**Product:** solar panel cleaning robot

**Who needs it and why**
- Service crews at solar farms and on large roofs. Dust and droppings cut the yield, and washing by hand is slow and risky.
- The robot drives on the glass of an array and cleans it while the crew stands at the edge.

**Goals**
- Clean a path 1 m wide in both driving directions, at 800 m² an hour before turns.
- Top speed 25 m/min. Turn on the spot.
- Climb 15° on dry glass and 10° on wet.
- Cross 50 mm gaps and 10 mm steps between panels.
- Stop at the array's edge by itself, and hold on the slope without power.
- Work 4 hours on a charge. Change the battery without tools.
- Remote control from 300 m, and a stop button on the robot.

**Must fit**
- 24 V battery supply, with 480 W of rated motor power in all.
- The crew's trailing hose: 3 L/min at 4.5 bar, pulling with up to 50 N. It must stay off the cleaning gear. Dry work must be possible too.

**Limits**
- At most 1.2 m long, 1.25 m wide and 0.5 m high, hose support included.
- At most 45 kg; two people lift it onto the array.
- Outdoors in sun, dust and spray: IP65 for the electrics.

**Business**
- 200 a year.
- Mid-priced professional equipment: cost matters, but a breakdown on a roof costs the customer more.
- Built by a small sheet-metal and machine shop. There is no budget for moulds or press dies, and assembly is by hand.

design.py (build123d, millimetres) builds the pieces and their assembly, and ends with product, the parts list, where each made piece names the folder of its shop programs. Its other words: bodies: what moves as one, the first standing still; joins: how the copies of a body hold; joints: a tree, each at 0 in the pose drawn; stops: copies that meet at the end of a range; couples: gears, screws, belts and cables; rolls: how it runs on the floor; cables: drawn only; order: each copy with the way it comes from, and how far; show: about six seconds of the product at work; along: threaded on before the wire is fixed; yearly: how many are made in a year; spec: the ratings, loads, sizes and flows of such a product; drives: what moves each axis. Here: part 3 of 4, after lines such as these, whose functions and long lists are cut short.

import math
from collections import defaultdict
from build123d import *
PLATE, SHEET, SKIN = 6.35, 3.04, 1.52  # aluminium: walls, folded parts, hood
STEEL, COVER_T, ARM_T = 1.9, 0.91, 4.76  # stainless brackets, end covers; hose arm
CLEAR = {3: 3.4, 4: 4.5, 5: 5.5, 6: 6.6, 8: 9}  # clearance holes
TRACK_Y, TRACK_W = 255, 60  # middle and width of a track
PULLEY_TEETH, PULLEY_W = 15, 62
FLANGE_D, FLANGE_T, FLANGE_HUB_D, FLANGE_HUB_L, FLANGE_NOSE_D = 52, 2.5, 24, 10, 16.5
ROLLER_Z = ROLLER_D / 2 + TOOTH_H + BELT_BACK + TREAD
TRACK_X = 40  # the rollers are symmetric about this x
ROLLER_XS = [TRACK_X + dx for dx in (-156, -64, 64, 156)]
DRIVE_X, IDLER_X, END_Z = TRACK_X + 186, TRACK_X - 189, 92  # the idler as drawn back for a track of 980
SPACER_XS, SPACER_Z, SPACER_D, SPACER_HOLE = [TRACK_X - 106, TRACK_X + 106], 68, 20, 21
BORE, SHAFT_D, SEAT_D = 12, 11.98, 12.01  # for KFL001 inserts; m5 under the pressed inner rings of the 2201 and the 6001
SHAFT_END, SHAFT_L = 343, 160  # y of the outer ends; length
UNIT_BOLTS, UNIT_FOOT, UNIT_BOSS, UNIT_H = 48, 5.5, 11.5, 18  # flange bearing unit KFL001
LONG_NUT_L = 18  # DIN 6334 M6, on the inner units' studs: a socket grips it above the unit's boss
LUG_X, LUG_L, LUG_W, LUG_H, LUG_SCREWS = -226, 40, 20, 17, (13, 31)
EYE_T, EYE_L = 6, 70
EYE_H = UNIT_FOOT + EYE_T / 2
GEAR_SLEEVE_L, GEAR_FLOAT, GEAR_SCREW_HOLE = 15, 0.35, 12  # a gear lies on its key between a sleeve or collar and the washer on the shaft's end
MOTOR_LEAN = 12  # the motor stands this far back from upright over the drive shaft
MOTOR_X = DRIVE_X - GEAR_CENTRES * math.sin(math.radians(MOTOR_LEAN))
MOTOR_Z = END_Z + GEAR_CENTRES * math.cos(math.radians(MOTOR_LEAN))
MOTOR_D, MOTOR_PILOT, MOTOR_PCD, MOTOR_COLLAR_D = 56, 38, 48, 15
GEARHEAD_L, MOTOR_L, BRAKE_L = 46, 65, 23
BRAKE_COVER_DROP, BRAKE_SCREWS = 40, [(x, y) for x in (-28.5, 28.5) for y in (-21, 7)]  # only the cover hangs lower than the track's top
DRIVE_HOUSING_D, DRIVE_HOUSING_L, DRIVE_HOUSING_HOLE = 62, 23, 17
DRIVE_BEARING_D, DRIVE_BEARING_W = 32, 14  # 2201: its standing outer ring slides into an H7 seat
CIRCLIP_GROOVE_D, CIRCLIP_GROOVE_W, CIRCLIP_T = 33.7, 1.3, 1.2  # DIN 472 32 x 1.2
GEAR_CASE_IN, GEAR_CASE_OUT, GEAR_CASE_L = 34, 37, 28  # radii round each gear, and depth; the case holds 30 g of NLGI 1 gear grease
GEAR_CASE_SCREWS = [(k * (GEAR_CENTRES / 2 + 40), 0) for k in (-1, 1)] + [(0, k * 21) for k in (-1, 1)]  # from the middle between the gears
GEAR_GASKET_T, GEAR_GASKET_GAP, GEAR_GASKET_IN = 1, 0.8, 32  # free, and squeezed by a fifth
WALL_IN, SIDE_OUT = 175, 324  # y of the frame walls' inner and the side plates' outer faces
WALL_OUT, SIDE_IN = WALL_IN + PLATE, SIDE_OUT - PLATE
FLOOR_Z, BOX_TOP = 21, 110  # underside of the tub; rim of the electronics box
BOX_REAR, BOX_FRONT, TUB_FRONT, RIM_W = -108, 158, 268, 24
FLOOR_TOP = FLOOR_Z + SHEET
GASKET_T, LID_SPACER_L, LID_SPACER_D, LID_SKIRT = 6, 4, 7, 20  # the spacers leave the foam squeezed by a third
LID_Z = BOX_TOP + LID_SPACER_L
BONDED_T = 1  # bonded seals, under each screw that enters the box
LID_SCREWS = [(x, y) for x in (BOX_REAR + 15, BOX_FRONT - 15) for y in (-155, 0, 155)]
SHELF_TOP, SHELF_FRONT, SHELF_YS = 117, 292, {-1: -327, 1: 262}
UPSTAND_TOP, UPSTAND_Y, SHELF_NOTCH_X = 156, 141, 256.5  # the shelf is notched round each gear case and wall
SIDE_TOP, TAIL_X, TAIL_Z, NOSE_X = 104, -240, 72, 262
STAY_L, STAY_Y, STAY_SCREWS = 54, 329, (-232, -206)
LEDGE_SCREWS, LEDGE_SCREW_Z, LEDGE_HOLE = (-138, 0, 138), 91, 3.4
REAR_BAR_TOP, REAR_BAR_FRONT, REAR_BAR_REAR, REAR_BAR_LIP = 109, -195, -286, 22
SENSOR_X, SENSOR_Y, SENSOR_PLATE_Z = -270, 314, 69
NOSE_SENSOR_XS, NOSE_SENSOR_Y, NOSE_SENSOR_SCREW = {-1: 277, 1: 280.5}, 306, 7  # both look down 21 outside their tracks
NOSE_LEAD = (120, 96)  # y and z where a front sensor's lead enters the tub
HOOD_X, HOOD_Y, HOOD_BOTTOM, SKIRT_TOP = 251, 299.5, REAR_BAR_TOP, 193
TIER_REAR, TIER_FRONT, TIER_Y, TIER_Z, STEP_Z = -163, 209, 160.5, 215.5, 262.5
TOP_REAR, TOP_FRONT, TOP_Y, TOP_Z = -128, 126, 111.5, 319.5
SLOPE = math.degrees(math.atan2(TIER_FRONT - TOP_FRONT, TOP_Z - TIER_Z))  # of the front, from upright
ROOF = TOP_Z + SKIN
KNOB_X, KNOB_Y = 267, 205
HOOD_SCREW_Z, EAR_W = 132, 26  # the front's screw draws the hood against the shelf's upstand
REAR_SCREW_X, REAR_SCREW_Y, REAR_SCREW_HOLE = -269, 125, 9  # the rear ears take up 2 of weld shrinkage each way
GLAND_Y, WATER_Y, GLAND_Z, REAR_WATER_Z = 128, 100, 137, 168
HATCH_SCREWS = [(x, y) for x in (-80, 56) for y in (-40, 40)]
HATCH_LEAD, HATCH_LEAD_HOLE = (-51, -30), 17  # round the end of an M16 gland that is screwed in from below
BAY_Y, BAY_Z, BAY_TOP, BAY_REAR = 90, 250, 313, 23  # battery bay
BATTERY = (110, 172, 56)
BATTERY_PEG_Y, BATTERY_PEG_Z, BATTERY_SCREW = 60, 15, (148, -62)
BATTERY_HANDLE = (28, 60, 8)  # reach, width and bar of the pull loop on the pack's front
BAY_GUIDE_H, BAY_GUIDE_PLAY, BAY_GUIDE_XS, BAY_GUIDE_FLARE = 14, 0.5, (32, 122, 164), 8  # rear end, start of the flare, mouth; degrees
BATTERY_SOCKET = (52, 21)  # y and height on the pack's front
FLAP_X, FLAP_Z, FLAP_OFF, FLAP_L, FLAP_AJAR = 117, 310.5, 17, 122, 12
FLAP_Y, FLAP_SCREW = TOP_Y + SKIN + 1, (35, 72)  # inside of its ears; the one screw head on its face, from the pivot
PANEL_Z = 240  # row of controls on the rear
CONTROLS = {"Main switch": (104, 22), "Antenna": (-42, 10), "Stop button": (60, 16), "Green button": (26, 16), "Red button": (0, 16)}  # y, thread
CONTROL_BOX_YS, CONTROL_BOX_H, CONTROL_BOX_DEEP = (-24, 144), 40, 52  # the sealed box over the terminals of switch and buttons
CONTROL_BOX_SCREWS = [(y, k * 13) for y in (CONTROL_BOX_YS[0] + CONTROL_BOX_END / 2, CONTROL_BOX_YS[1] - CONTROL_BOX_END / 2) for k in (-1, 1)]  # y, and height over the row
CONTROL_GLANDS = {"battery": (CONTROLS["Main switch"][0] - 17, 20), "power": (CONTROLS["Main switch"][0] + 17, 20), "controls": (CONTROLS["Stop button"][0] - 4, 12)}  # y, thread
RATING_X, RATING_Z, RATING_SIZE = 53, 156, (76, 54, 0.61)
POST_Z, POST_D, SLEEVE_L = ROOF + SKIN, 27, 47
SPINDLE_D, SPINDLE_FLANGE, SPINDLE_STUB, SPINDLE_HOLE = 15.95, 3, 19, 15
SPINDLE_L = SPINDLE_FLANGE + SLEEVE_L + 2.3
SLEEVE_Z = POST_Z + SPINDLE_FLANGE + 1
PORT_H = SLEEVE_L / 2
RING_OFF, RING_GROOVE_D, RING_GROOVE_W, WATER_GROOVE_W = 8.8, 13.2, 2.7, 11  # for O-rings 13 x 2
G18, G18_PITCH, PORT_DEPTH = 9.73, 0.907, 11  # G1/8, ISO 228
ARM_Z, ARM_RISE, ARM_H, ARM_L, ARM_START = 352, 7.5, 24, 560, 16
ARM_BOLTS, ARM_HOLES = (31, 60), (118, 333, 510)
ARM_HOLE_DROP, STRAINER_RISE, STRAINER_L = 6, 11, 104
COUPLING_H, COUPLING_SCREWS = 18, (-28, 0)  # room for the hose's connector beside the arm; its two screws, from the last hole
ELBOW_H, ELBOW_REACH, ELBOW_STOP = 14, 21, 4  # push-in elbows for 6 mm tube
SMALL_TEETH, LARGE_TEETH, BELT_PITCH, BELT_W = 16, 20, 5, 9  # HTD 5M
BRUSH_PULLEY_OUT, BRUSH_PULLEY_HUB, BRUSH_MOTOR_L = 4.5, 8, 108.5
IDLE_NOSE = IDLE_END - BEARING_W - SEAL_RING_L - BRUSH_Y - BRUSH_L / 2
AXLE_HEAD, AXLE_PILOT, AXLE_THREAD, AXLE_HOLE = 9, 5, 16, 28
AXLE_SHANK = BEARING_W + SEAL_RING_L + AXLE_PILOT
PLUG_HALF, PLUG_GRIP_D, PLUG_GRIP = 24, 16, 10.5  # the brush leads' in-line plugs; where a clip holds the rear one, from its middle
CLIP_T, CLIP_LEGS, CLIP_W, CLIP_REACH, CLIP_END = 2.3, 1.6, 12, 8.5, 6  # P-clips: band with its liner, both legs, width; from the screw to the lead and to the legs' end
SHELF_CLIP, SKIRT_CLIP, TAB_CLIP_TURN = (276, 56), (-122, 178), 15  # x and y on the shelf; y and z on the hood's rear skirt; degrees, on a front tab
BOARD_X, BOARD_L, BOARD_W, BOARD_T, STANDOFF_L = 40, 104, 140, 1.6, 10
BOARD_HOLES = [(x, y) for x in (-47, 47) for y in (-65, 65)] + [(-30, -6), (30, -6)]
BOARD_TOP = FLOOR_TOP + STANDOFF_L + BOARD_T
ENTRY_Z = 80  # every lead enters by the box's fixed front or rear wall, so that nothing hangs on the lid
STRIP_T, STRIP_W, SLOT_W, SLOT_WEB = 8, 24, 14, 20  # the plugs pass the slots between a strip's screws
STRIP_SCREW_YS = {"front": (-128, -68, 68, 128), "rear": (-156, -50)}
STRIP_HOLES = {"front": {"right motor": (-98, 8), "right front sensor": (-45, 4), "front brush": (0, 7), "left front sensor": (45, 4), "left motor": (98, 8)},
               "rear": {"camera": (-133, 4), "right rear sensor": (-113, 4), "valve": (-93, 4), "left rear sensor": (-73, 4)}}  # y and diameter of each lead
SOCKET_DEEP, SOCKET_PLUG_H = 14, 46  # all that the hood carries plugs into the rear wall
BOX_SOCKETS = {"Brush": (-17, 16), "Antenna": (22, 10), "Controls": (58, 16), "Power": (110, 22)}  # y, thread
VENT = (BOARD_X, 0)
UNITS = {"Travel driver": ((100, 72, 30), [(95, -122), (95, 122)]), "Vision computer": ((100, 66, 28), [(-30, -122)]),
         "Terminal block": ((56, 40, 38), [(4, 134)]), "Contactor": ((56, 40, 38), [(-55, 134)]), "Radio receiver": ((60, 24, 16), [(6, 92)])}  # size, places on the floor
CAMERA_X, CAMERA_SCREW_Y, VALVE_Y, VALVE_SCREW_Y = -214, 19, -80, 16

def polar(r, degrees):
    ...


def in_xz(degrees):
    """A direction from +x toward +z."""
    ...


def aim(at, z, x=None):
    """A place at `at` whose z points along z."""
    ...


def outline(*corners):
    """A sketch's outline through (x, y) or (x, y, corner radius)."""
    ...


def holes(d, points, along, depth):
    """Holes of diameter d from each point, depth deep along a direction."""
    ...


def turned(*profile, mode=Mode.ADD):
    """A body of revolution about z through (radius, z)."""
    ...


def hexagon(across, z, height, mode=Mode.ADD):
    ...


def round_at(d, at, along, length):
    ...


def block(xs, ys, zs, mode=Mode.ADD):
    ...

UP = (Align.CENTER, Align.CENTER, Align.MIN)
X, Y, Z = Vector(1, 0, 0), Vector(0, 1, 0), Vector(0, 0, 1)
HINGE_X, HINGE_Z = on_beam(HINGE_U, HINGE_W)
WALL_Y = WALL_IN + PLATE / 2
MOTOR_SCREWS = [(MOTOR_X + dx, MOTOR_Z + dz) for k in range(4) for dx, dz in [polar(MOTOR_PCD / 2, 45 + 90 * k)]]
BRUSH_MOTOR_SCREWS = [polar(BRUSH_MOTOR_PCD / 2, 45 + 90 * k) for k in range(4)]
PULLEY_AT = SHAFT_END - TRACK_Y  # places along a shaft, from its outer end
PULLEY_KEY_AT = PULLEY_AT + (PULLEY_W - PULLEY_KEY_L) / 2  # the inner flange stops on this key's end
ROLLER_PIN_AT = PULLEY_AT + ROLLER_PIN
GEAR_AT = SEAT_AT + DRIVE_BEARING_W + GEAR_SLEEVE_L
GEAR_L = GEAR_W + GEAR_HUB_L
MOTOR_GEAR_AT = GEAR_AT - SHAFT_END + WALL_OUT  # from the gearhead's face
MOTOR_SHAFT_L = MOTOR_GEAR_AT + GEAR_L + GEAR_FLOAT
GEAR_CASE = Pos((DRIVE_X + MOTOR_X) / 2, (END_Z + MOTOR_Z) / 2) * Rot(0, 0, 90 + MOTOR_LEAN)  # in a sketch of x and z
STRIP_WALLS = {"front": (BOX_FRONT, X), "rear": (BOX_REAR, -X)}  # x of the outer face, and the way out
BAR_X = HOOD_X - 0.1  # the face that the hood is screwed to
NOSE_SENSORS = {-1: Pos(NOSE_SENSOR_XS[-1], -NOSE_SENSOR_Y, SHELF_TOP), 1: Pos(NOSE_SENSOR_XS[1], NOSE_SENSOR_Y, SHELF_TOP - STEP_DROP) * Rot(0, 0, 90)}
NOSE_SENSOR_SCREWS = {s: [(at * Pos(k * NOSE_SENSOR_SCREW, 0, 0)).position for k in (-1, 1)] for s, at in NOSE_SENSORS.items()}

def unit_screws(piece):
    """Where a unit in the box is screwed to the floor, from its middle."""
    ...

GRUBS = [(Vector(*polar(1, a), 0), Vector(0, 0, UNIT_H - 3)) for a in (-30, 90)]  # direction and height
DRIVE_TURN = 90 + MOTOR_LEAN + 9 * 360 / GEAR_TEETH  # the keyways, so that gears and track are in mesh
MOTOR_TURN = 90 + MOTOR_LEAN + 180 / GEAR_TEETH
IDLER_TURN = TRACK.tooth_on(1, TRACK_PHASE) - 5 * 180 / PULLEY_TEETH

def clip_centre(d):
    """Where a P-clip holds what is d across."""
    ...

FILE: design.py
def make_entry_strip(strip):
    ys = STRIP_SCREW_YS[strip]
    with BuildPart() as seal:
        with BuildSketch():
            with Locations((0, (ys[0] + ys[-1]) / 2)):
                RectangleRounded(STRIP_W, ys[-1] - ys[0] + 14, 4)
            with Locations(*[(0, y) for y in ys]):
                Circle(CLEAR[4] / 2, mode=Mode.SUBTRACT)
            for y, d in STRIP_HOLES[strip].values():
                with Locations((0, y)):
                    Circle(d / 2 + 0.1, mode=Mode.SUBTRACT)
        extrude(amount=STRIP_T)
    return seal.part


def make_camera():
    with BuildPart() as camera:
        block((-17, 17), (-24, 24), (0, 28))
        fillet(camera.edges().filter_by(Axis.Z), 4)
        turned((0, -12), (8, -12), (8, -14), (10, -14), (10, 0), (0, 0))
        holes(4, [(0, s * CAMERA_SCREW_Y, 0) for s in (-1, 1)], Z, 8)
    return camera.part


VALVE_PORTS = {"in": (Vector(25, 11, 16), X), "front": (Vector(25, -11, 16), X), "rear": (Vector(0, 0, 34), Z)}


def make_water_valve():
    with BuildPart() as valve:
        block((-15, 15), (-22, 22), (0, 26))
        round_at(26, (0, 22, 14), Y, 28)
        for at, way in VALVE_PORTS.values():
            round_at(12, at, -way, 12)
            holes(6, [at], -way, 10)
        holes(4, [(0, s * VALVE_SCREW_Y, 0) for s in (-1, 1)], Z, 8)
    return valve.part


def make_front_sensor():
    with BuildPart() as sensor:
        block((-12, 12), (-7, 7), (0, -32))
        chamfer(sensor.edges().filter_by(Axis.Z), 1)
        holes(8, [(x, 0, -32) for x in (-5, 5)], Z, 1)
        holes(4, [(k * NOSE_SENSOR_SCREW, 0, 0) for k in (-1, 1)], -Z, 8)
    return sensor.part


def make_rear_sensor():
    """z = 0 is the top of its plate."""
    with BuildPart() as sensor:
        turned((0, -23), (7, -23), (7, -24), (9, -24), (9, 24), (0, 24))
    return sensor.part


def make_rear_sensor_cap():
    with BuildPart() as cap:
        turned((0, 24), (8.8, 24), (8.8, 54), (7, 57), (4, 57), (4, 59), (0, 59))
    return cap.part


def make_battery():
    """Stands on z = 0 with its tapered pegs toward -x. Its front has a pull loop, the socket, and a foot for the screw that holds it."""
    (length, width, height), (reach, wide, bar) = BATTERY, BATTERY_HANDLE
    x, y = BATTERY_SCREW[0] - BAY_REAR, BATTERY_SCREW[1]
    with BuildPart() as battery:
        block((0, length), (-width / 2, width / 2), (0, height))
        chamfer(battery.edges().filter_by(Axis.Y), 3.5)
        block((length - 4, x + 10), (y - 14, y + 14), (0, 2))
        holes(CLEAR[5], [(x, y, 0)], Z, 2)
        for s in (-1, 1):
            round_at(6, (0, s * BATTERY_PEG_Y, BATTERY_PEG_Z), -X, 5)
            with Locations(aim((-5, s * BATTERY_PEG_Y, BATTERY_PEG_Z), -X)):
                Cone(3, 1.5, 5, align=UP)
        with BuildSketch(Plane.XY.offset(BATTERY_SOCKET[1])):
            add(outline((length, -wide / 2), (length + reach, -wide / 2, 12), (length + reach, wide / 2, 12), (length, wide / 2)))
            add(outline((length, bar - wide / 2), (length + reach - bar, bar - wide / 2, 4), (length + reach - bar, wide / 2 - bar, 4), (length, wide / 2 - bar)), mode=Mode.SUBTRACT)
        extrude(amount=bar / 2, both=True)
        with Locations((length, *BATTERY_SOCKET)):
            Box(20, 21.2, 10.2, mode=Mode.SUBTRACT)
    return battery.part


def make_battery_plug():
    """Its nose goes along -x into the pack, and its lead leaves along +y."""
    with BuildPart() as plug:
        block((0, 18), (-15, 15), (-8, 8))
        chamfer(plug.edges().filter_by(Axis.Y), 1.5)
        block((-9.5, 0), (-10.5, 10.5), (-5, 5))
    return plug.part


def make_box_socket(d):
    """A sealed panel socket on a wall's outer face at z = 0, with a thread for its plug's ring."""
    r = d / 2
    with BuildPart() as socket:
        turned((0, -SOCKET_DEEP), (r, -SOCKET_DEEP), (r, 0), (r + 3, 0), (r + 3, 3), (r, 3), (r, 12.5), (r - 0.5, 13), (0, 13))
    return socket.part


def make_box_plug(d):
    """Screwed down on its socket; the lead leaves along +z."""
    r, top = d / 2, SOCKET_PLUG_H
    with BuildPart() as plug:
        turned((r, 4), (r + 2.5, 4), (r + 3, 4.5), (r + 3, 16), (r + 1, 17), (r + 1, top - 12), (r / 2 + 1, top), (0, top), (0, 13), (r, 13))
    return plug.part


def make_breather():
    with BuildPart() as vent:
        turned((0, -10), (6, -10), (6, 0), (8, 0), (8, 6.5), (7, 7.5), (0, 7.5))
        hexagon(17, 0, 3.5)
    return vent.part


def make_switch_body(d, collar, deep):
    """A threaded barrel for a panel, whose face is z = 0."""
    r = d / 2
    with BuildPart() as body:
        turned((0, -deep), (r - 0.5, -deep), (r - 0.5, -12), (r, -12), (r, 0), (r + 2, 0), (r + 2, collar - 0.5), (r + 1.5, collar), (6.05, collar), (6.05, -6), (0, -6))
    return body.part


def make_button_cap():
    with BuildPart() as cap:
        turned((0, -3.5), (6, -3.5), (6, 3), (5.5, 3.5), (0, 3.5))
    return cap.part


def make_stop_head():
    with BuildPart() as head:
        turned((0, -2), (6, -2), (6, 9), (15, 13), (15, 20), (11, 24), (0, 25))
    return head.part


def make_switch_knob():
    with BuildPart() as knob:
        turned((0, -6), (6, -6), (6, 5.2), (12, 5.2), (12, 9), (0, 9))
        block((-4, 4), (-14, 14), (9, 22))
    return knob.part


def make_antenna():
    with BuildPart() as antenna:
        turned((0, -10), (5, -10), (5, 0), (7.5, 0), (7.5, 8), (5, 12), (4.5, 34), (3, 36), (0, 36))
    return antenna.part


# ================================================================ the pieces
def made(name, material, finish, **more):
    return {name: {"folder": name.lower().replace(" ", "_"), "material": material, "finish": finish, **more}}


def bought(what, material, finish, grams, *threads, **more):
    return {"bought": what, "material": material, "finish": finish, "grams": grams, **({"threads": list(threads)} if threads else {}), **more}


def listed(vector):
    return [round(c, 4) for c in vector]


def thread(d, start, way, length, male=False, pitch=None):
    return {"male": male, "d": d, "pitch": pitch or {3: 0.5, 4: 0.7, 5: 0.8, 6: 1, 8: 1.25, G18: G18_PITCH}[d], "from": listed(start), "to": listed(Vector(start) + way * length)}


FOLDED, BAR, STAINLESS, FREE_CUTTING = "aluminium 5052-H32", "aluminium 6061-T6", "stainless steel 304", "stainless steel 303"
GREY, BLACK = "#c6c9c7 paint", "black plastic"
UNIT = "oval flanged bearing unit KFL001, shaft 12, bolts 48 apart"
TRAVEL_MOTOR = "brushless gear motor 24 V 200 W, planetary gearbox 18:1, 167 rpm, 10 N m, with Hall encoder and 1 N m brake, IP65"
BRUSH_MOTOR = "DC motor 24 V 40 W, 42 across, with planetary gearbox 14:1, 420 rpm, 0.8 N m, IP65"
SMALL_PULLEY, LARGE_PULLEY = [f"timing pulley HTD 5M, {teeth} teeth, 9 mm belt, bore {bore}, {rims}" for teeth, bore, rims in ((SMALL_TEETH, 8, "two flanges"), (LARGE_TEETH, BORE, "no flanges"))]
BRUSH_BEARING, DRIVE_BEARING = "sealed ball bearing 6001-2RS, 12 x 28 x 8, stainless", "sealed self-aligning ball bearing 2201-2RS, 12 x 32 x 14, stainless"
PANEL_PITCH = {10: 0.75, 16: 1, 22: 1}
SOCKET_KINDS = {"Brush": "2 poles, 10 A", "Antenna": "coaxial", "Controls": "8 poles, 2 A", "Power": "2 poles, 50 A"}
SLEEVE = "tufted brush sleeve 130 x 1000, bore 28.6, nylon bristles 0.2 thick, 5 rows of 142 tufts 7 apart"
EDGE_SENSOR = "laser edge sensor M18 x 1, 24 V, IP67"
STRAINER = "in-line strainer, 6 mm stem and push-in socket"
SWITCH, STOP = "rotary main switch 22 mm, 50 A, IP65", "mushroom emergency stop, barrel 16, head 30, twist to release, 2 NC, IP65"
BUTTON = "panel push button 16 mm, momentary, IP65, lit 24 V, "
SCREWS = {"Cap screw": ("ISO4762", ("M5x60", "M6x12, thread lock", "M6x25, thread lock", "M6x30, thread lock", "M8x20, thread lock")), "Hexagon bolt": ("ISO4017", ("M5x30", "M6x20")),
          "Button screw": ("ISO7380", ("M3x6", "M4x8", "M4x10", "M4x12", "M4x16", "M5x10", "M5x12", "M5x16", "M5x20", "M3x8, thread lock",
                                       "M4x8, thread lock", "M4x10, thread lock", "M4x12, thread lock", "M4x16, thread lock", "M5x8, thread lock", "M5x10, thread lock", "M5x16, thread lock"))}

PIECES = {}
for names, material, finish in (
        (("Frame wall", "Side plate", "Spacer", "Track pulley", "Pulley flange", "Hose arm", "Swivel plate", "Bearing housing", "Drive plug", "Drive housing", "Stub housing", "Gear case"), BAR, "aluminium"),
        (("Tub", "Bulkhead", "Front shelf", "Rear bar", "Rear stay", "Ledge", "Right sensor plate", "Left sensor plate", "Gear cover", "Lid", "Idle end plate", "Drive end plate"), FOLDED, "aluminium"),
        (("Hood right", "Hood left", "Hood front", "Hood rear", "Hood top", "Battery tray", "Hatch", "Flap", "Battery guide"), FOLDED, GREY),
        (("Beam", "Brush tube", "Spray pipe"), "aluminium 6063-T6", "aluminium"),
        (("Tension lug", "Beam tab", "End cover", "Swivel sleeve", "Swivel lug"), STAINLESS, "stainless steel"),
        (("Roller shaft", "Idler shaft", "Drive shaft", "Spindle", "Drive stub"), FREE_CUTTING, "stainless steel"),
        (("Road roller", "Guide roller", "Hinge bush", "Control box"), "acetal (POM)", BLACK), (("Case shoe",), "PP", "light grey plastic"),
        (("Spur gear",), "steel C45", "blackened steel"), (("Lid gasket", "Control gasket"), "foam", "black rubber"), (("Gear gasket",), "rubber NBR", "black rubber"),
        (("Rating plate",), FOLDED, "white paint"), (("Brake cover",), FOLDED, "black paint"), (("Control board",), "FR4", "green plastic")):
    for name in names:
        PIECES |= made(name, material, finish)
PIECES |= made("Brush axle", FREE_CUTTING, "stainless steel", threads=[thread(8, (0, 0, AXLE_SHANK + 3), Z, AXLE_THREAD - 3, male=True)])
PIECES |= made("Idle plug", BAR, "aluminium", threads=[thread(8, (0, 0, AXLE_PILOT + 1 - IDLE_NOSE), Z, 19)])
PIECES |= {f"{kind} {size}": {"bought": f"{standard} {size.split(',')[0]}", "finish": "stainless steel"} for kind, (standard, sizes) in SCREWS.items() for size in sizes}
PIECES |= {name: {"bought": standard, "finish": "stainless steel"} for name, standard in {
    "Lock nut M4": "ISO10511 M4", "Lock nut M5": "ISO7040 M5", "Lock nut M6": "ISO7040 M6", "Clinch nut M4": "CLINCH M4", "Clinch nut M5": "CLINCH M5",
    "Set screw, thread lock": "ISO4026 M5x6", "Swivel bolt, thread lock": "ISO4017 M8x12", "Spindle nut, thread lock": "ISO4035 M16x1.5",
    "Wave washer": "DIN137 M5", "E-clip": "DIN6799 6"}.items()}
PIECES |= {
    "Nylon washer": {"bought": "NYLON M5"}, "O-ring": {"bought": "ORING 13x2", "material": "rubber EPDM"},
    **{f"Gland M{d}": {"bought": f"GLAND M{d}", "finish": BLACK} for d in (12, 16)},
    "Gland M20": bought("cable gland M20 x 1.5, cable 7 to 13 mm, nylon, IP68", "PA6", BLACK, 13, thread(20, (0, 0, 0), -Z, 8, male=True, pitch=1.5)),
    **{f"Gland nut M{d}": bought(f"gland lock nut M{d} x 1.5", "PA6", BLACK, 1, thread(d, (0, 0, 0), Z, 4.5, pitch=1.5)) for d in (12, 16)},
    "Breather": bought("breather vent M12 x 1.5 with a PTFE membrane and its O-ring, IP68", "PA6", BLACK, 3, thread(12, (0, 0, 0), -Z, 10, male=True, pitch=1.5)),
    "Bearing inner ring": bought(BRUSH_BEARING, "stainless steel 420", "stainless steel", 7), "Bearing outer ring": bought(BRUSH_BEARING, "stainless steel 420", "stainless steel", 15),
    "Drive bearing inner ring": bought(DRIVE_BEARING, "stainless steel 420", "stainless steel", 14), "Drive bearing outer ring": bought(DRIVE_BEARING, "stainless steel 420", "stainless steel", 39),
    "Standoff": bought("brass board pillar M3 x 10, hexagon 5.5, tapped through", "brass C360", "nickel", 1.7, thread(3, (0, 0, 0), Z, STANDOFF_L)),
    "Bonded seal M3": bought("bonded seal M3, 3.6 x 7.5 x 1, nitrile", STAINLESS, "stainless steel", 0.2),
    "Bonded seal M4": bought("bonded seal M4, 4.5 x 7 x 1, nitrile", STAINLESS, "stainless steel", 0.15),
    "Bonded seal M6": bought("bonded seal M6, 6.7 x 11 x 1, nitrile", STAINLESS, "stainless steel", 0.35),
    "Bonded seal M8": bought("bonded seal M8, 8.7 x 14 x 1, nitrile", STAINLESS, "stainless steel", 0.6),
    "Long nut M6, thread lock": bought("hexagon coupling nut DIN 6334 M6 x 18", STAINLESS, "stainless steel", 9, thread(6, (0, 0, 0), Z, LONG_NUT_L)),
    "Thick washer": bought("heavy washer DIN 7349 M5, 5.3 x 15 x 2", STAINLESS, "stainless steel", 2.4),
    "Lid spacer": bought("aluminium round spacer M4 x 4, plain, outside 7", BAR, "aluminium", 0.3),
    "Swivel washer": bought("penny washer M8, 8.4 x 30 x 1.5", STAINLESS, "stainless steel", 8),
    "Knob screw": bought("star knob screw M5 x 8, head 20", "PA6", BLACK, 6, thread(5, (0, 0, 0), -Z, 8, male=True)),
    "Beam pin": bought("clevis pin 8 x 55, with a groove for DIN 6799 6", STAINLESS, "stainless steel", 23),
    "Stop sleeve": bought("round spacer M5 x 45, plain, outside 10", STAINLESS, "stainless steel", 20),
    "Roller pin": bought("slotted spring pin ISO 8752 4 x 24", "stainless spring steel 301", "stainless steel", 1.4),
    "Brush pin": bought("slotted spring pin ISO 8752 4 x 36", "stainless spring steel 301", "stainless steel", 2.1),
    "Plug pin": bought("slotted spring pin ISO 8752 4 x 28", "stainless spring steel 301", "stainless steel", 1.6),
    "Pulley key": bought("parallel key DIN6885 A 4 x 4 x 40", STAINLESS, "stainless steel", 4.9),
    "Gear key": bought("parallel key DIN6885 A 4 x 4 x 16", STAINLESS, "stainless steel", 1.9),
    "Eye bolt": bought("swing bolt DIN 444 LB M5 x 70", STAINLESS, "blackened steel", 13, thread(5, (-20, 0, 0), -X, EYE_L - 20, male=True)),
    "Bearing circlip": bought("bore circlip DIN 472 32 x 1.2, groove 33.7 x 1.3", "stainless spring steel 301", "stainless steel", 2.3),
    "Gear sleeve": bought("spacer ring 12 x 16 x 15", STAINLESS, "stainless steel", 10),
    "Bearing spacer": bought("spacer ring 12 x 16 x 2", STAINLESS, "stainless steel", 1.4),
    "Bearing unit housing": bought(UNIT, "zinc", "zinc steel", 62),
    "Bearing unit ring": bought(UNIT, "stainless steel 420", "stainless steel", 17, *[thread(4, at + way * (BORE / 2), way, 3) for way, at in GRUBS]),
    "Bearing unit grub screw": bought(UNIT, STAINLESS, "blackened steel", 0.25, thread(4, (0, 0, 0), -Z, 3, male=True)),
    "Shaft seal": bought("rotary shaft seal 16 x 24 x 4, type A, nbr", "rubber NBR", "black rubber", 2),
    "Seal ring": bought("spacer ring 12 x 16 x 6, ground", STAINLESS, "stainless steel", 4),
    "Track": bought("timing belt T10, 60 wide, endless, 980 long, 98 teeth, with a 6 mm tread that is slit to the back between the teeth", "rubber", "black rubber", 600),
    "Travel motor": bought(TRAVEL_MOTOR, "steel and aluminium", "blackened steel", 1650, *[thread(5, (*polar(MOTOR_PCD / 2, 45 + 90 * k), 0), -Z, 12) for k in range(4)]),
    "Travel motor brake": bought(TRAVEL_MOTOR, "steel and aluminium", "black paint", 440, *[thread(4, (x, y, -GEARHEAD_L - MOTOR_L - BRAKE_L), Z, 9) for x, y in BRAKE_SCREWS]),
    "Travel motor shaft": bought(TRAVEL_MOTOR, "alloy steel 42CrMo4", "steel", 45, thread(5, (0, 0, MOTOR_SHAFT_L), -Z, GEAR_SCREW_HOLE)),
    "Brush motor": bought(BRUSH_MOTOR, "steel and zinc", "zinc steel", 630, *[thread(4, (x, y, 0), -Z, 8) for x, y in BRUSH_MOTOR_SCREWS]),
    "Brush motor shaft": bought(BRUSH_MOTOR, "steel C45", "steel", 12),
    "Small pulley": bought(SMALL_PULLEY, BAR, "aluminium", 18, thread(4, (4, 0, BRUSH_PULLEY_HUB / 2), X, 4.5)),
    "Large pulley": bought(LARGE_PULLEY, BAR, "aluminium", 27, thread(4, (6, 0, BRUSH_PULLEY_HUB / 2), X, 4.5)),
    "Black button screw M4x10": {"bought": "ISO7380 M4x10", "material": STAINLESS, "finish": "blackened steel"},
    "Pulley screw, thread lock": {"bought": "ISO4026 M4x5", "finish": "blackened steel"},
    "Pulley spacer": bought("spacer ring 12 x 16 x 4.5", STAINLESS, "stainless steel", 3),
    "Brush belt": bought("timing belt HTD 5M, 9 wide, endless, 265 long, 53 teeth", "rubber", "black rubber", 9),
    "Brush core": bought(SLEEVE, "PP", "#d8d8d2 plastic", 410),
    "Bristles": bought(SLEEVE, "PA6", "#0c0c0e plastic", 330),
    "Pipe saddle": bought("pipe saddle clip 16 mm, two holes 32 apart", STAINLESS, "stainless steel", 6),
    "Nozzle": bought("flat-jet spray nozzle M6, 110 degrees, 0.75 L/min at 3 bar, with thread sealant", "acetal (POM)", BLACK, 0.6, thread(6, (0, 0, 0), -Z, 4, male=True)),
    "Pipe plug": bought("taper screw plug DIN906 G1/8, hexagon socket 5, with thread sealant", STAINLESS, "stainless steel", 4, thread(G18, (0, 0, 0), -Z, 8, male=True)),
    "Pipe elbow": bought("push-in elbow M6, 6 mm tube, 10 bar, with thread sealant", "acetal (POM)", BLACK, 4, thread(6, (0, 0, 0), -Z, 4, male=True)),
    "Swivel elbow": bought("push-in elbow G1/8, 6 mm tube, 10 bar, with thread sealant", "acetal (POM)", "white plastic", 6, thread(G18, (0, 0, 0), -Z, 6, male=True)),
    "Lead plug": bought("in-line plug and socket, 2 poles, 10 A, IP67", "PA6", "#e6d9b8 plastic", 14),

    **{f"Lead clip {d}": bought(f"P-clip {d} mm, band 12 wide, rubber-lined stainless steel, M5", STAINLESS, "blackened steel", 3 + d / 3) for d in (7, 10, PLUG_GRIP_D)},
    "Battery plug": bought("right-angle battery plug, 2 poles, keyed, 50 A, IP65", "PA6", "yellow plastic", 18),
    **{f"{name} socket": bought(f"keyed panel socket M{d}, {SOCKET_KINDS[name]}, with its gasket, IP67", "PA6", BLACK, d,
                                *[thread(d, (0, 0, z), Z, length, male=True, pitch=PANEL_PITCH[d]) for z, length in ((-SOCKET_DEEP, SOCKET_DEEP), (3, 10))]) for name, (_, d) in BOX_SOCKETS.items()},
    **{f"{name} plug": bought(f"keyed cable plug with a screw ring M{d}, {SOCKET_KINDS[name]}, IP67", "PA6", BLACK, 1.5 * d, thread(d, (0, 0, 4), Z, 9, pitch=PANEL_PITCH[d]))
       for name, (_, d) in BOX_SOCKETS.items()},
    "Swivel bush": bought("flanged plain bush 16 x 18 x 12, flange 24, plastic", "acetal (POM)", "light grey plastic", 1.2),
    "Strainer": bought(STRAINER, "acetal (POM)", "white plastic", 12), "Strainer collar": bought(STRAINER, "acetal (POM)", "#2238a8 plastic", 3),
    "Tube clip": bought("P-clip 6 mm, nylon, M4", "PA6", "white plastic", 0.5),
    "Hose coupling": bought("hose quick coupling nipple to 6 mm tube, on a foot with two M4 holes", BAR, "aluminium", 62, *[thread(4, (x, 0, 0), Z, 12.5) for x in COUPLING_SCREWS]),
    **{piece: bought(what, material, finish, grams, *[thread(4, (x, y, 0), Z, 8) for x, y in unit_screws(piece)]) for piece, what, material, finish, grams in (
        ("Travel driver", "brushless motor driver 24 V, 15 A, with brake output", "aluminium", "black anodised aluminium", 240),
        ("Vision computer", "vision computer with tilt sensor, 24 V, 6 W, in a finned case", "aluminium", "grey anodised aluminium", 210),
        ("Terminal block", "covered terminal block 60 A, 6 mm2, with four blade fuses of 3, 15, 20 and 20 A", "PA6", "grey plastic", 90),
        ("Contactor", "DC contactor 50 A, coil 24 V 2 W", "PA6", BLACK, 140),
        ("Radio receiver", "radio receiver 5 V, 400 m", "ABS", BLACK, 25))},
    **{f"{strip.capitalize()} entry strip": bought(f"split cable entry strip IP65 with its gasket and {len(leads)} rubber grommets", "PA6", "grey plastic", 11 * len(leads))
       for strip, leads in STRIP_HOLES.items()},
    "Camera": bought("camera 5 V with ring light, IP67", "aluminium", "black anodised aluminium", 85, *[thread(4, (0, s * CAMERA_SCREW_Y, 0), Z, 8) for s in (-1, 1)]),
    "Water valve": bought("water solenoid valve 24 V 5 W, closed at rest, one inlet and two outlets for 6 mm tube", "PA6", BLACK, 130, *[thread(4, (0, s * VALVE_SCREW_Y, 0), Z, 8) for s in (-1, 1)]),
    "Front edge sensor": bought("laser edge sensor, block 24 x 14 x 32, 24 V, IP67", "ABS", BLACK, 22, *[thread(4, (k * NOSE_SENSOR_SCREW, 0, 0), -Z, 8) for k in (-1, 1)]),
    "Rear edge sensor": bought(EDGE_SENSOR, "brass C360", "nickel", 40, thread(18, (0, 0, -24), Z, 48, male=True, pitch=1)),
    "Rear edge sensor cap": bought(EDGE_SENSOR, "PBT-GF30", "#2a62c8 plastic", 10),
    "Sensor nut": bought("sensor nut M18 x 1", "brass C360", "nickel", 8, thread(18, (0, 0, 0), Z, 4, pitch=1)),
    "Battery": bought("lithium-ion battery pack 24 V 10 Ah in a moulded IP65 case with a pull loop, 45 A for 10 s, with protection board, thermistor and 40 A fuse", "ABS", BLACK, 2100),
    "Main switch": bought(SWITCH, "PA6", BLACK, 30, thread(22, (0, 0, 0), -Z, 12, male=True, pitch=1)), "Main switch knob": bought(SWITCH, "PA6", "red plastic", 7),
    "Stop button": bought(STOP, "PA6", "yellow plastic", 10, thread(16, (0, 0, 0), -Z, 12, male=True, pitch=1)), "Stop button head": bought(STOP, "PA6", "red plastic", 6),
    **{f"{colour.capitalize()} button": bought(BUTTON + colour, STAINLESS, "stainless steel", 14, thread(16, (0, 0, 0), -Z, 12, male=True, pitch=1)) for colour in ("green", "red")},
    **{f"{colour.capitalize()} button cap": bought(BUTTON + colour, "PC", f"{colour} plastic", 1) for colour in ("green", "red")},
    "Antenna": bought("stub antenna, panel mount M10 x 0.75", "TPU", BLACK, 9, thread(10, (0, 0, 0), -Z, 10, male=True, pitch=0.75)),
    **{f"Panel nut M{d}": bought(f"panel nut M{d} x {pitch}", "brass C360", "nickel", d / 6, thread(d, (0, 0, 0), Z, 3, pitch=pitch)) for d, pitch in PANEL_PITCH.items()},
}


# ================================================================ where the copies go, and in which order
AT, BODIES = defaultdict(list), defaultdict(list, frame=[])
GROUPS, JOINS, JOINTS, COUPLES, DRIVES, STOPS = [], [], [], [], [], []


class Bench:
    """What is put together in one place. Places and directions are those of its base."""

    def __init__(self, body="frame", base=Location()):
        self.body, self.base, self.steps = body, base, []

    def place(self, piece, at, body=None):
        AT[piece].append(self.base * at)
        BODIES[body or self.body].append(f"{piece}-{len(AT[piece])}")
        return f"{piece}-{len(AT[piece])}"

    def put(self, copies, way=None, travel=0, then=(), **more):
        """The copies come from `way`; `then`: the moves further out, where that isn't straight."""
        if way is not None:
            moves = [listed(Plane(self.base).from_local_coords(move) - self.base.position) for move in ((way * travel, *then) if then else (way,))]
            more |= {"path": moves} if then else {"from": moves[0], "travel": travel}
        self.steps.append({"put": copies, **more})
        return copies

    def fit(self, piece, at, way=None, travel=0, body=None, **more):
        return self.put([self.place(piece, at, body)], way, travel, **more)[0]

    def seat(self, piece, points, out, travel=12, then=()):
        """Screws, nuts and the like, whose z points out of their seats."""
        return self.put([self.place(piece, aim(p, out)) for p in points], out, travel, then)

    def screw(self, piece, points, out, then=()):
        return self.seat(piece, points, out, int(piece.split("x")[-1].split(",")[0]) + 2, then)

    def sealed(self, piece, d, points, out, then=()):
        self.seat(f"Bonded seal M{d}", points, out, 4, then)
        return self.screw(piece, [Vector(p) + out * BONDED_T for p in points], out, then)

    def clinch(self, d, points, out, sheet, then=()):
        for nut in self.seat(f"Clinch nut M{d}", points, out, 4, then):
            join("press", nut, sheet)

    def take(self, name, bench, way, travel, then=()):
        GROUPS.append({"group": name, "steps": bench.steps})
        self.put(["@" + name], way, travel, then)


def join(how, copy, *others):
    JOINS.extend([copy, other, how] for other in others)


def joint(name, on, at, axis, kind="hinge", **more):
    JOINTS.append({"name": name, "type": kind, "on": on, "moves": name, "at": listed(at), "axis": listed(axis), **more})


SIDES, ENDS = {-1: "right", 1: "left"}, {1: "front", -1: "rear"}
robot = Bench()

# ---------------------------------------------------------------- the welded frame
tub = robot.fit("Tub", Pos())
shelf = robot.fit("Front shelf", Pos(), Z, 40)
bulkhead = robot.fit("Bulkhead", Pos(), Z, 100)
INTO_NOTCH = SHELF_NOTCH_X - HOOD_X - SKIN  # a wall slides along the shelf, and then forward into its notch
walls = {-1: robot.fit("Frame wall", Pos(0, -WALL_Y, 0), -X, INTO_NOTCH, then=(-170 * Y,))}
rear_bar = robot.fit("Rear bar", Pos(), Z, 80)
walls[1] = robot.fit("Frame wall", Pos(0, WALL_Y, 0), -X, INTO_NOTCH, then=(170 * Y,))
join("weld", tub, shelf, bulkhead)
for s, wall in walls.items():
    stay = robot.fit("Rear stay", Pos(TAIL_X, s * WALL_OUT, SIDE_TOP + SHEET / 2) * Rot(90 - 90 * s, 0, 0) * Pos(0, 0, -SHEET / 2), s * Y, 30)
    join("weld", wall, tub, shelf, bulkhead, rear_bar, stay)
for rim, end in ((tub, -1), (bulkhead, 1)):
    robot.clinch(4, [(x, y, BOX_TOP - SHEET) for x, y in LID_SCREWS if x * end > 0], -Z, rim, (-20 * end * X, 70 * Z))
for strip, wall in (("rear", tub), ("front", bulkhead)):
    x, out = STRIP_WALLS[strip]
    robot.clinch(4, [Vector(x, y, ENTRY_Z) - out * SHEET for y in STRIP_SCREW_YS[strip]], -out, wall, (-30 * out, 70 * Z))
robot.clinch(5, [(x, y, SHELF_TOP - SHEET) for x, y in ((KNOB_X, -KNOB_Y), (KNOB_X, KNOB_Y), SHELF_CLIP)], -Z, shelf)
robot.clinch(5, [(BAR_X - SHEET, 0, HOOD_SCREW_Z)], -X, shelf)
robot.clinch(5, [(REAR_SCREW_X, s * REAR_SCREW_Y, REAR_BAR_TOP - SHEET) for s in SIDES], -Z, rear_bar)
for s, wall in walls.items():
    for out in (s, -s):
        for bush in robot.seat("Hinge bush", [(e * HINGE_X, s * WALL_Y + out * PLATE / 2, HINGE_Z) for e in ENDS], out * Y):
            join("press", bush, wall)


# ---------------------------------------------------------------- running gear
def tensioner(bench, s, y, backing=0):
    """Lug and eye bolt on the outer face y of a wall or side plate; backing lies under the lug's nuts."""
    out = s * Y
    bench.fit("Tension lug", aim((LUG_X, s * y, END_Z), out, X), out, 20)
    bench.screw("Button screw M5x20", [(LUG_X + dx, s * (y + STEEL), END_Z) for dx in LUG_SCREWS], out)
    bench.seat("Lock nut M5", [(LUG_X + dx, s * (y - PLATE - backing), END_Z) for dx in LUG_SCREWS], -out, 14)
    return bench.fit("Eye bolt", aim((IDLER_X - UNIT_BOLTS / 2, s * (y + EYE_H), END_Z), out, X), X, 20)


def bearing_units(s, y, shafts, eye):
    """The flange units on that face. Their screws are sealed studs where they enter the box, so that a unit is changed without opening the seal."""
    out = s * Y
    screws = [(x + k * UNIT_BOLTS / 2, z) for x, z, _ in shafts.values() if x != IDLER_X for k in (-1, 1)]
    studs = [(x, z) for x, z in screws if y == WALL_OUT and BOX_REAR < x < BOX_FRONT]
    for x, z in studs:
        robot.sealed("Cap screw M6x25, thread lock", 6, [(x, s * WALL_IN, z)], -out, ((TRACK_X - x) / 3 * X, 110 * Z))
    for body, (x, z, _) in shafts.items():
        at = aim((x, s * y, z), out, X)
        parts = [robot.place("Bearing unit housing", at), robot.place("Bearing unit ring", at, body)]
        parts += [robot.place("Bearing unit grub screw", at * aim(height + way * (SHAFT_D / 2 + 3), way), body) for way, height in GRUBS]
        robot.put(parts, out, 24, **({"aside": {eye: [-15, 0, 0]}} if x == IDLER_X else {}))
    robot.screw("Cap screw M6x12, thread lock", [(x, s * (y + UNIT_FOOT), z) for x, z in screws if (x, z) not in studs], out)
    if studs:
        robot.seat("Long nut M6, thread lock", [(x, s * (y + UNIT_FOOT), z) for x, z in studs], out, 16)
    robot.screw("Hexagon bolt M6x20", [(IDLER_X + UNIT_BOLTS / 2, s * (y + UNIT_FOOT), END_Z)], out)
    robot.screw("Hexagon bolt M5x30", [(IDLER_X - UNIT_BOLTS / 2, s * (y + UNIT_FOOT + EYE_T), END_Z)], out)


def tension(s, y):
    """With the track on, the eye bolt draws the idler's unit back, and its two nuts lock it; an open spanner holds the bolts."""
    robot.seat("Lock nut M5", [(LUG_X, s * (y + EYE_H), END_Z)], -X, 16)
    for piece, k, under in (("Lock nut M6", 1, 0), ("Thick washer", -1, 0), ("Lock nut M5", -1, 2)):
        robot.seat(piece, [(IDLER_X + k * UNIT_BOLTS / 2, s * (y - PLATE - under), END_Z)], -s * Y, 16, (90 * Z,))


def drive_bearing(s, axle):
    """The bearing is clipped into its housing and the shaft pressed through it, on the bench; the housing's face is sealed with flange sealant."""
    out = s * Y
    bench = Bench("frame", aim((DRIVE_X, s * WALL_OUT, END_Z), out, X))
    housing, seat = bench.fit("Drive housing", Pos()), Pos(0, 0, UNIT_H - DRIVE_BEARING_W)
    _, ring = bench.put([bench.place("Drive bearing outer ring", seat), bench.place("Drive bearing inner ring", seat, axle.body)], Z, 22)
    join("snap", bench.fit("Bearing circlip", Pos(0, 0, UNIT_H + CIRCLIP_GROOVE_W - CIRCLIP_T), Z, 8), housing)
    axle.steps = bench.steps
    join("press", axle.fit("Drive shaft", Pos(), -Z, 45), ring)
    axle.fit("Gear sleeve", Pos(0, 0, GEAR_AT - GEAR_SLEEVE_L), Z, 36)
    axle.fit("Gear key", Pos(0, 0, GEAR_AT + GEAR_L / 2), X, 10)
    robot.take(f"{axle.body} bearing", bench, out, 40)
    robot.screw("Cap screw M6x30, thread lock", [(DRIVE_X + k * UNIT_BOLTS / 2, s * (WALL_OUT + DRIVE_HOUSING_L), END_Z) for k in (-1, 1)], out)


def flange(bench, way):
    """The pulley's flange toward +z or -z of its shaft; both go on from the outer end."""
    bench.fit("Pulley flange", aim((0, 0, PULLEY_AT + way * PULLEY_W / 2), way * Z, X), -Z, 150)
    bench.seat("Set screw, thread lock", [(SHAFT_D / 2 + 6, 0, PULLEY_AT + way * (PULLEY_W / 2 + FLANGE_T + FLANGE_HUB_L / 2))], X, 8)


def pulley(bench):
    flange(bench, 1)
    bench.fit("Pulley key", Pos(0, 0, PULLEY_KEY_AT), X, 10)
    return bench.fit("Track pulley", Pos(0, 0, PULLEY_AT - PULLEY_W / 2), -Z, 125)


def gear(bench, z):
    out_of_bay = [Plane(bench.base).to_local_coords(bench.base.position + move) for move in (-15 * X, 120 * Z)]
    copy = bench.fit("Spur gear", Pos(0, 0, z), Z, 50, then=out_of_bay)
    bench.seat("Thick washer", [(0, 0, z + GEAR_L + GEAR_FLOAT)], Z)
    bench.screw("Button screw M5x10, thread lock", [(0, 0, z + GEAR_L + GEAR_FLOAT + 2)], Z, (20 * Z, *out_of_bay))
    return copy


def on_gear_gasket(s, piece, y, screw, heads):
    """The gear case or its cover, on a gasket against the face y; the heads of its screws lie `heads` inside that face."""
    face = aim((GEAR_CASE.position.X, s * y, GEAR_CASE.position.Y), -s * Y, in_xz(90 + MOTOR_LEAN))
    for name, z in (("Gear gasket", 0), (piece, GEAR_GASKET_GAP)):
        robot.fit(name, face * Pos(0, 0, z), -X, 15, then=(170 * Z,))
    robot.screw(screw, [(face * Pos(*p, heads)).position for p in GEAR_CASE_SCREWS], -math.copysign(1, heads) * s * Y)


def on_robot(bench):
    """Work that goes on when the bench's pieces are already on the robot."""
    later = Bench(bench.body, bench.base)
    later.steps = robot.steps
    return later


for s, side in SIDES.items():
    out, drive, idler, rotor = s * Y, f"{side} track", f"{side} idler", f"{side} motor"
    shafts = {drive: (DRIVE_X, END_Z, DRIVE_TURN), idler: (IDLER_X, END_Z, IDLER_TURN), **{f"{side} roller {k + 1}": (x, ROLLER_Z, 90) for k, x in enumerate(ROLLER_XS)}}
    benches, wheels = {body: Bench(body, aim((x, s * SHAFT_END, z), -out, in_xz(turn))) for body, (x, z, turn) in shafts.items()}, {}
    on_gear_gasket(s, "Gear case", WALL_IN, "Button screw M4x16, thread lock", -PLATE)
    at, motor = aim((MOTOR_X, s * WALL_OUT, MOTOR_Z), -out, s * X), on_robot(Bench(rotor, aim((MOTOR_X, s * WALL_OUT, MOTOR_Z), -out, in_xz(MOTOR_TURN))))
    stator, _, motor_shaft = robot.put([robot.place("Travel motor", at), robot.place("Travel motor brake", at), motor.place("Travel motor shaft", Pos())], out, 190)  # on flange sealant
    robot.screw("Button screw M5x16, thread lock", [(x, s * WALL_IN, z) for x, z in MOTOR_SCREWS], -out, (-35 * out, 120 * Z))
    drive_bearing(s, benches[drive])
    COUPLES.append({"follows": rotor, "drive": drive, "ratio": -1, "between": [gear(on_robot(benches[drive]), GEAR_AT), gear(motor, MOTOR_GEAR_AT)][::-1]})
    on_gear_gasket(s, "Gear cover", WALL_IN - GEAR_GASKET_GAP - GEAR_CASE_L, "Button screw M4x12, thread lock", GEAR_GASKET_GAP + SHEET)
    bearing_units(s, WALL_OUT, {body: at for body, at in shafts.items() if body != drive}, tensioner(robot, s, WALL_OUT))
    robot.put([robot.place("Spacer", aim((x, s * WALL_OUT, SPACER_Z), out)) for x in SPACER_XS], out, 20)
    for x in SPACER_XS:
        robot.sealed("Cap screw M8x20, thread lock", 8, [(x, s * WALL_IN, SPACER_Z)], -out, ((TRACK_X - x) / 3 * X, 110 * Z))
    for body, (x, z, _) in shafts.items():
        bench = benches[body]
        if body == drive:
            wheels[body] = pulley(on_robot(bench))
        elif body == idler:
            bench.fit("Idler shaft", Pos())
            wheels[body] = pulley(bench)
        else:
            shaft = bench.fit("Roller shaft", Pos())
            wheels[body] = bench.fit("Guide roller" if x in ROLLER_XS[1:-1] else "Road roller", Pos(0, 0, PULLEY_AT), Z, 115)
            join("press", bench.fit("Roller pin", aim((0, 0, ROLLER_PIN_AT), X, Z), X, 27), wheels[body], shaft)
        if body != drive:
            robot.take(body, bench, out, 200)
        joint(body, "frame", (x, s * TRACK_Y, z), Y)
    track = robot.fit("Track", Pos(0, s * TRACK_Y, 0) * Rot(90, 0, 0), out, 125)
    COUPLES.extend({"follows": body, "drive": drive, "between": [wheels[body], wheels[drive]], "belt": track} for body in shafts if body != drive)
    for body in (drive, idler):
        flange(on_robot(benches[body]), -1)
    plate = Bench()
    plate.fit("Side plate", Pos(0, s * (SIDE_OUT - PLATE / 2), 0))
    plate.fit(f"{side.capitalize()} sensor plate", Pos(), -Z, 40)
    eye = tensioner(plate, s, SIDE_OUT, SHEET)
    robot.take(f"{side} side plate", plate, out, 60)
    robot.screw("Cap screw M8x20, thread lock", [(x, s * SIDE_OUT, SPACER_Z) for x in SPACER_XS], out)
    robot.screw("Button screw M4x8, thread lock", [(x, s * (SIDE_OUT - PLATE / 2), SIDE_TOP + SHEET) for x in STAY_SCREWS], Z)
    robot.fit("Ledge", Pos(TRACK_X, s * SIDE_OUT, SIDE_TOP) * Rot(0, 0, 90 + 90 * s), out, 50)
    robot.screw("Button screw M5x10, thread lock", [(TRACK_X + dx, s * (SIDE_OUT + SHEET), LEDGE_SCREW_Z) for dx in LEDGE_SCREWS], out)
    bearing_units(s, SIDE_OUT, shafts, eye)
    for y in (WALL_OUT, SIDE_OUT):
        tension(s, y)

    cover = at * Pos(0, 0, -GEARHEAD_L - MOTOR_L - BRAKE_L - SHEET)
    robot.fit("Brake cover", cover, out, 20)
    robot.screw("Black button screw M4x10", [(cover * Pos(p)).position for p in BRAKE_SCREWS], out)
    joint(rotor, "frame", (MOTOR_X, s * WALL_OUT, MOTOR_Z), Y)
    DRIVES.append({"joint": drive, "by": [stator, motor_shaft], "rated": 10, "peak": 15, "speed": 1000, "brake": True})  # 25 m/min; the peak is the driver's 15 A

    top = Vector(SENSOR_X, s * SENSOR_Y, SENSOR_PLATE_Z - 0.3)
    sensor = Bench()
    sensor.put([sensor.place("Rear edge sensor", Pos(top)), sensor.place("Rear edge sensor cap", Pos(top))])
    sensor.fit("Sensor nut", Pos(top), -Z, 30)
    robot.take(f"{side} rear sensor", sensor, Z, 30)
    robot.seat("Sensor nut", [top - SHEET * Z], -Z, 24)
    robot.fit("Front edge sensor", NOSE_SENSORS[s] * Pos(0, 0, -SHEET), X, 30)
    robot.screw("Button screw M4x8", NOSE_SENSOR_SCREWS[s], Z)

# ---------------------------------------------------------------- electrics and water on the frame
robot.seat("Gland M12", [(TUB_FRONT - SHEET, s * NOSE_LEAD[0], NOSE_LEAD[1]) for s in SIDES], -X, 35, (80 * Z,))
robot.seat("Gland nut M12", [(TUB_FRONT, s * NOSE_LEAD[0], NOSE_LEAD[1]) for s in SIDES], X, 30)
for d, y in ((12, WATER_Y), (16, GLAND_Y)):
    robot.seat(f"Gland M{d}", [(BAR_X, y, GLAND_Z)], X)
    robot.seat(f"Gland nut M{d}", [(BAR_X - SHEET, y, GLAND_Z)], -X)
for name, (y, d) in BOX_SOCKETS.items():
    robot.seat(f"{name} socket", [(BOX_REAR, y, ENTRY_Z)], -X, 16)
    robot.seat(f"Panel nut M{d}", [(BOX_REAR + SHEET, y, ENTRY_Z)], X, 30, (60 * Z,))
for strip, (x, out) in STRIP_WALLS.items():
    robot.fit(f"{strip.capitalize()} entry strip", aim((x, 0, ENTRY_Z), out, Y.cross(out)), out, 5, then=(140 * Z,))
    robot.sealed("Button screw M4x16", 4, [Vector(x, y, ENTRY_Z) + out * STRIP_T for y in STRIP_SCREW_YS[strip]], out)
for piece, (_, places) in UNITS.items():
    robot.put([robot.place(piece, Pos(x, y, FLOOR_TOP)) for x, y in places], Z, 40, ((BOARD_X - places[0][0]) / 3 * X, 160 * Z))
    robot.sealed("Button screw M4x10", 4, [(x + dx, y + dy, FLOOR_Z) for x, y in places for dx, dy in unit_screws(piece)], -Z)
robot.seat("Standoff", [(BOARD_X + x, y, FLOOR_TOP) for x, y in BOARD_HOLES], Z, 100)
robot.sealed("Button screw M3x8, thread lock", 3, [(BOARD_X + x, y, FLOOR_Z) for x, y in BOARD_HOLES], -Z)
robot.fit("Control board", Pos(BOARD_X, 0, BOARD_TOP - BOARD_T), Z, 100)
robot.screw("Button screw M3x6", [(BOARD_X + x, y, BOARD_TOP) for x, y in BOARD_HOLES], Z)
robot.fit("Lid gasket", Pos(0, 0, BOX_TOP), Z, 60)
robot.seat("Lid spacer", [(x, y, BOX_TOP) for x, y in LID_SCREWS], Z)
lid = Bench()
lid.fit("Lid", Pos(0, 0, LID_Z))
lid.seat("Breather", [(*VENT, LID_Z + SHEET)], Z)
lid.seat("Gland nut M12", [(*VENT, LID_Z)], -Z)
robot.take("lid", lid, Z, 110)
robot.sealed("Button screw M4x16", 4, [(x, y, LID_Z + SHEET) for x, y in LID_SCREWS], Z)
CAMERA, VALVE = Vector(CAMERA_X, 0, REAR_BAR_TOP), Vector(CAMERA_X, VALVE_Y, REAR_BAR_TOP)
for piece, at, half in (("Camera", CAMERA, CAMERA_SCREW_Y), ("Water valve", VALVE, VALVE_SCREW_Y)):
    robot.fit(piece, Pos(at), Z, 80)
    robot.screw("Button screw M4x8", [at + s * half * Y - SHEET * Z for s in SIDES], -Z)

# ---------------------------------------------------------------- hose swivel
ARM = aim((0, 0, ARM_Z), Y, in_xz(180 - ARM_RISE))
PORT = aim((0, POST_D / 2, SLEEVE_Z + PORT_H), Y, in_xz(180 - STRAINER_RISE))
arm = Bench("swivel")
sleeve = arm.fit("Swivel sleeve", Pos(0, 0, SLEEVE_Z))
join("weld", sleeve, arm.fit("Swivel lug", ARM, -X, 20))
joint("swivel", "frame", (0, 0, ARM_Z), Z)

# ---------------------------------------------------------------- hood
hood = Bench()
top = hood.fit("Hood top", Pos())
panels = [hood.fit(f"Hood {side}", Pos(), s * Y, 60) for s, side in SIDES.items()]
tray = hood.fit("Battery tray", Pos(), -Z, 170)
for s in SIDES:
    join("weld", tray, hood.fit("Battery guide", Pos(0, s * (BATTERY[1] / 2 + BAY_GUIDE_PLAY), BAY_Z + BAY_GUIDE_H / 2) * Rot(90 - 90 * s, 0, 0) * Pos(0, 0, -BAY_GUIDE_H / 2), X, 170))
front, rear = hood.fit("Hood front", Pos(), X, 100), hood.fit("Hood rear", Pos(), -X, 100)
for panel in (front, rear):
    join("weld", panel, top, *panels)
for panel in panels:
    join("weld", panel, top, tray)
hood.clinch(5, [(*BATTERY_SCREW, BAY_Z - SHEET)], -Z, tray)
join("glue", hood.fit("Rating plate", aim((RATING_X, -HOOD_Y - SKIN, RATING_Z), -Y, X), -Y, 10), panels[0])
hood.fit("Hatch", Pos(0, 0, ROOF), Z, 10)
hood.fit("Swivel plate", Pos(0, 0, TOP_Z - PLATE), -Z, 20, then=(320 * X,))
hood.screw("Button screw M4x10, thread lock", [(x, y, POST_Z) for x, y in HATCH_SCREWS], Z)
hood.seat("Gland M16", [(*HATCH_LEAD, TOP_Z - PLATE)], -Z, 220)
hood.fit("Spindle", Pos(0, 0, POST_Z) * Rot(0, 0, 90), Z, 25)
hood.seat("Spindle nut, thread lock", [(0, 0, TOP_Z - PLATE)], -Z, 220)
hood.fit("Swivel elbow", aim((0, 0, POST_Z - SPINDLE_STUB), -Z, -X), -Z, 220)
bushes = [hood.fit("Swivel bush", aim((0, 0, SLEEVE_Z), -Z), Z, 60, "swivel")]  # it goes on first, so that no O-ring has to pass it
for k in (-1, 1):
    hood.fit("O-ring", Pos(0, 0, SLEEVE_Z + PORT_H + k * RING_OFF), Z, 40)
hood.take("swivel sleeve", arm, Z, 60)
join("press", sleeve, *bushes, hood.fit("Swivel bush", Pos(0, 0, SLEEVE_Z + SLEEVE_L), Z, 16, "swivel"))
hood.seat("Swivel washer", [(0, 0, POST_Z + SPINDLE_L)], Z)
hood.seat("Swivel bolt, thread lock", [(0, 0, POST_Z + SPINDLE_L + 1.5)], Z, 14)
for piece, (y, d) in CONTROLS.items():
    at = aim((TIER_REAR - SKIN, y, PANEL_Z), -X, Y)
    moving = {"Main switch": "knob", "Stop button": "head", "Green button": "cap", "Red button": "cap"}.get(piece)
    parts = hood.put([hood.place(piece, at)] + ([hood.place(f"{piece} {moving}", at, piece.lower())] if moving else []), -X, 40)
    hood.seat(f"Panel nut M{d}", [(TIER_REAR, y, PANEL_Z)], X, 32)
    if moving == "knob":
        joint(piece.lower(), "frame", at.position, X, range=[0, 90], holds_by=parts)
    elif moving == "head":
        joint(piece.lower(), "frame", at.position, X, "slide", range=[0, 4], holds_by=parts)
    elif moving:  # its own spring brings it back
        joint(piece.lower(), "frame", at.position, X, "slide", range=[0, 2.5], holds_by="hand")
PANEL = aim((TIER_REAR, 0, PANEL_Z), X, Y)
hood.fit("Control gasket", PANEL, X, 32, then=(-160 * Z,))
hood.seat("Lid spacer", [(TIER_REAR, y, PANEL_Z + z) for y, z in CONTROL_BOX_SCREWS], X)
box = Bench("frame", PANEL * Pos(0, 0, LID_SPACER_L))
box.fit("Control box", Pos())
for y, d in CONTROL_GLANDS.values():
    box.seat(f"Gland M{d}", [(y, 0, CONTROL_BOX_DEEP)], Z)
hood.take("control box", box, X, 30, (-160 * Z,))
hood.sealed("Button screw M4x16", 4, [(TIER_REAR - SKIN, y, PANEL_Z + z) for y, z in CONTROL_BOX_SCREWS], -X)
hood.clinch(5, [(-HOOD_X, *SKIRT_CLIP)], X, rear)
REAR_PLUG = aim((-HOOD_X - SKIN, *SKIRT_CLIP), -X, Y)
clip, REAR_PLUG_AT = Bench(), (REAR_PLUG * Pos(clip_centre(PLUG_GRIP_D))).position - PLUG_GRIP * Z
join("clamp", clip.fit("Lead plug", aim(REAR_PLUG_AT, -Z)), clip.fit(f"Lead clip {PLUG_GRIP_D}", REAR_PLUG, Z, 24))
hood.take("rear plug", clip, -X, 20)
hood.screw("Button screw M5x10, thread lock", [(REAR_PLUG * Pos(0, 0, CLIP_LEGS)).position], -X)
hood.fit("Battery", Pos(BAY_REAR, 0, BAY_Z), X, 160)
hood.seat("Knob screw", [(*BATTERY_SCREW, BAY_Z + 2)], Z, 10, (80 * X,))
SOCKET = Vector(BAY_REAR + BATTERY[0], BATTERY_SOCKET[0], BAY_Z + BATTERY_SOCKET[1])
hood.fit("Battery plug", Pos(SOCKET), X, 60)
for s in SIDES:
    hood.seat("Nylon washer", [(FLAP_X, s * (TOP_Y + SKIN), FLAP_Z)], s * Y)
visor = Bench("flap", Pos(FLAP_X, 0, FLAP_Z) * Rot(0, 90 - SLOPE - FLAP_AJAR, 0))
flap = visor.fit("Flap", Pos())
visor.screw("Button screw M5x10", [(*FLAP_SCREW, FLAP_OFF + SKIN)], Z)
visor.seat("Lock nut M5", [(*FLAP_SCREW, FLAP_OFF)], -Z)
hood.take("flap", visor, in_xz(45), 60)
for s in SIDES:
    washer, = hood.seat("Wave washer", [(FLAP_X, s * (FLAP_Y + SKIN), FLAP_Z)], s * Y)
    hood.screw("Button screw M5x12", [(FLAP_X, s * (FLAP_Y + SKIN + 0.5), FLAP_Z)], s * Y)
    hood.seat("Lock nut M5", [(FLAP_X, s * TOP_Y, FLAP_Z)], -s * Y, 10, (-120 * X, -220 * Z))
joint("flap", "frame", (FLAP_X, 0, FLAP_Z), -Y, range=[-13, 91], holds_by=[washer, flap])
STOPS.append({"joint": "flap", "at": -13, "between": [flap, front]})
for name, (y, _) in BOX_SOCKETS.items():  # with the hood held 200 up on its leads' service loops
    robot.seat(f"{name} plug", [(BOX_REAR, y, ENTRY_Z)], -X, 12, (80 * Z,))
robot.take("hood", hood, Z, 120)
robot.screw("Button screw M5x10", [(HOOD_X + SKIN, 0, HOOD_SCREW_Z)], X)
robot.seat("Knob screw", [(KNOB_X, s * KNOB_Y, SHELF_TOP + SKIN) for s in SIDES], Z, 10)
robot.seat("Thick washer", [(REAR_SCREW_X, s * REAR_SCREW_Y, HOOD_BOTTOM + SKIN) for s in SIDES], Z)
robot.screw("Button screw M5x12", [(REAR_SCREW_X, s * REAR_SCREW_Y, HOOD_BOTTOM + SKIN + 2) for s in SIDES], Z)

boom, near = on_robot(Bench("swivel", ARM)), -SHEET / 2 - ARM_T
boom.fit("Hose arm", Pos(0, 0, near), -Z, 20)
boom.screw("Button screw M5x16", [(x, 0, near) for x in ARM_BOLTS], -Z)
boom.seat("Lock nut M5", [(x, 0, SHEET / 2) for x in ARM_BOLTS], Z)
boom.fit("Tube clip", Pos(ARM_HOLES[1], -ARM_HOLE_DROP, -SHEET / 2), Z, 12)
boom.fit("Hose coupling", Pos(ARM_HOLES[2], -ARM_HOLE_DROP, -SHEET / 2), Z, 12)
boom.screw("Button screw M4x12", [(ARM_HOLES[1], -ARM_HOLE_DROP, near)], -Z)
boom.screw("Button screw M4x16, thread lock", [(ARM_HOLES[2] + dx, -ARM_HOLE_DROP, near) for dx in COUPLING_SCREWS], -Z)
boom.seat("Lock nut M4", [(ARM_HOLES[1], -ARM_HOLE_DROP, 1 - SHEET / 2)], Z)
port = on_robot(Bench("swivel", PORT))
elbow, at = port.fit("Swivel elbow", Pos(), Z, 10), aim((0, 0, ELBOW_H), X)
join("press", elbow, port.put([port.place("Strainer", at), port.place("Strainer collar", at)], X, 20)[0])  # the elbow's collet grips the stem
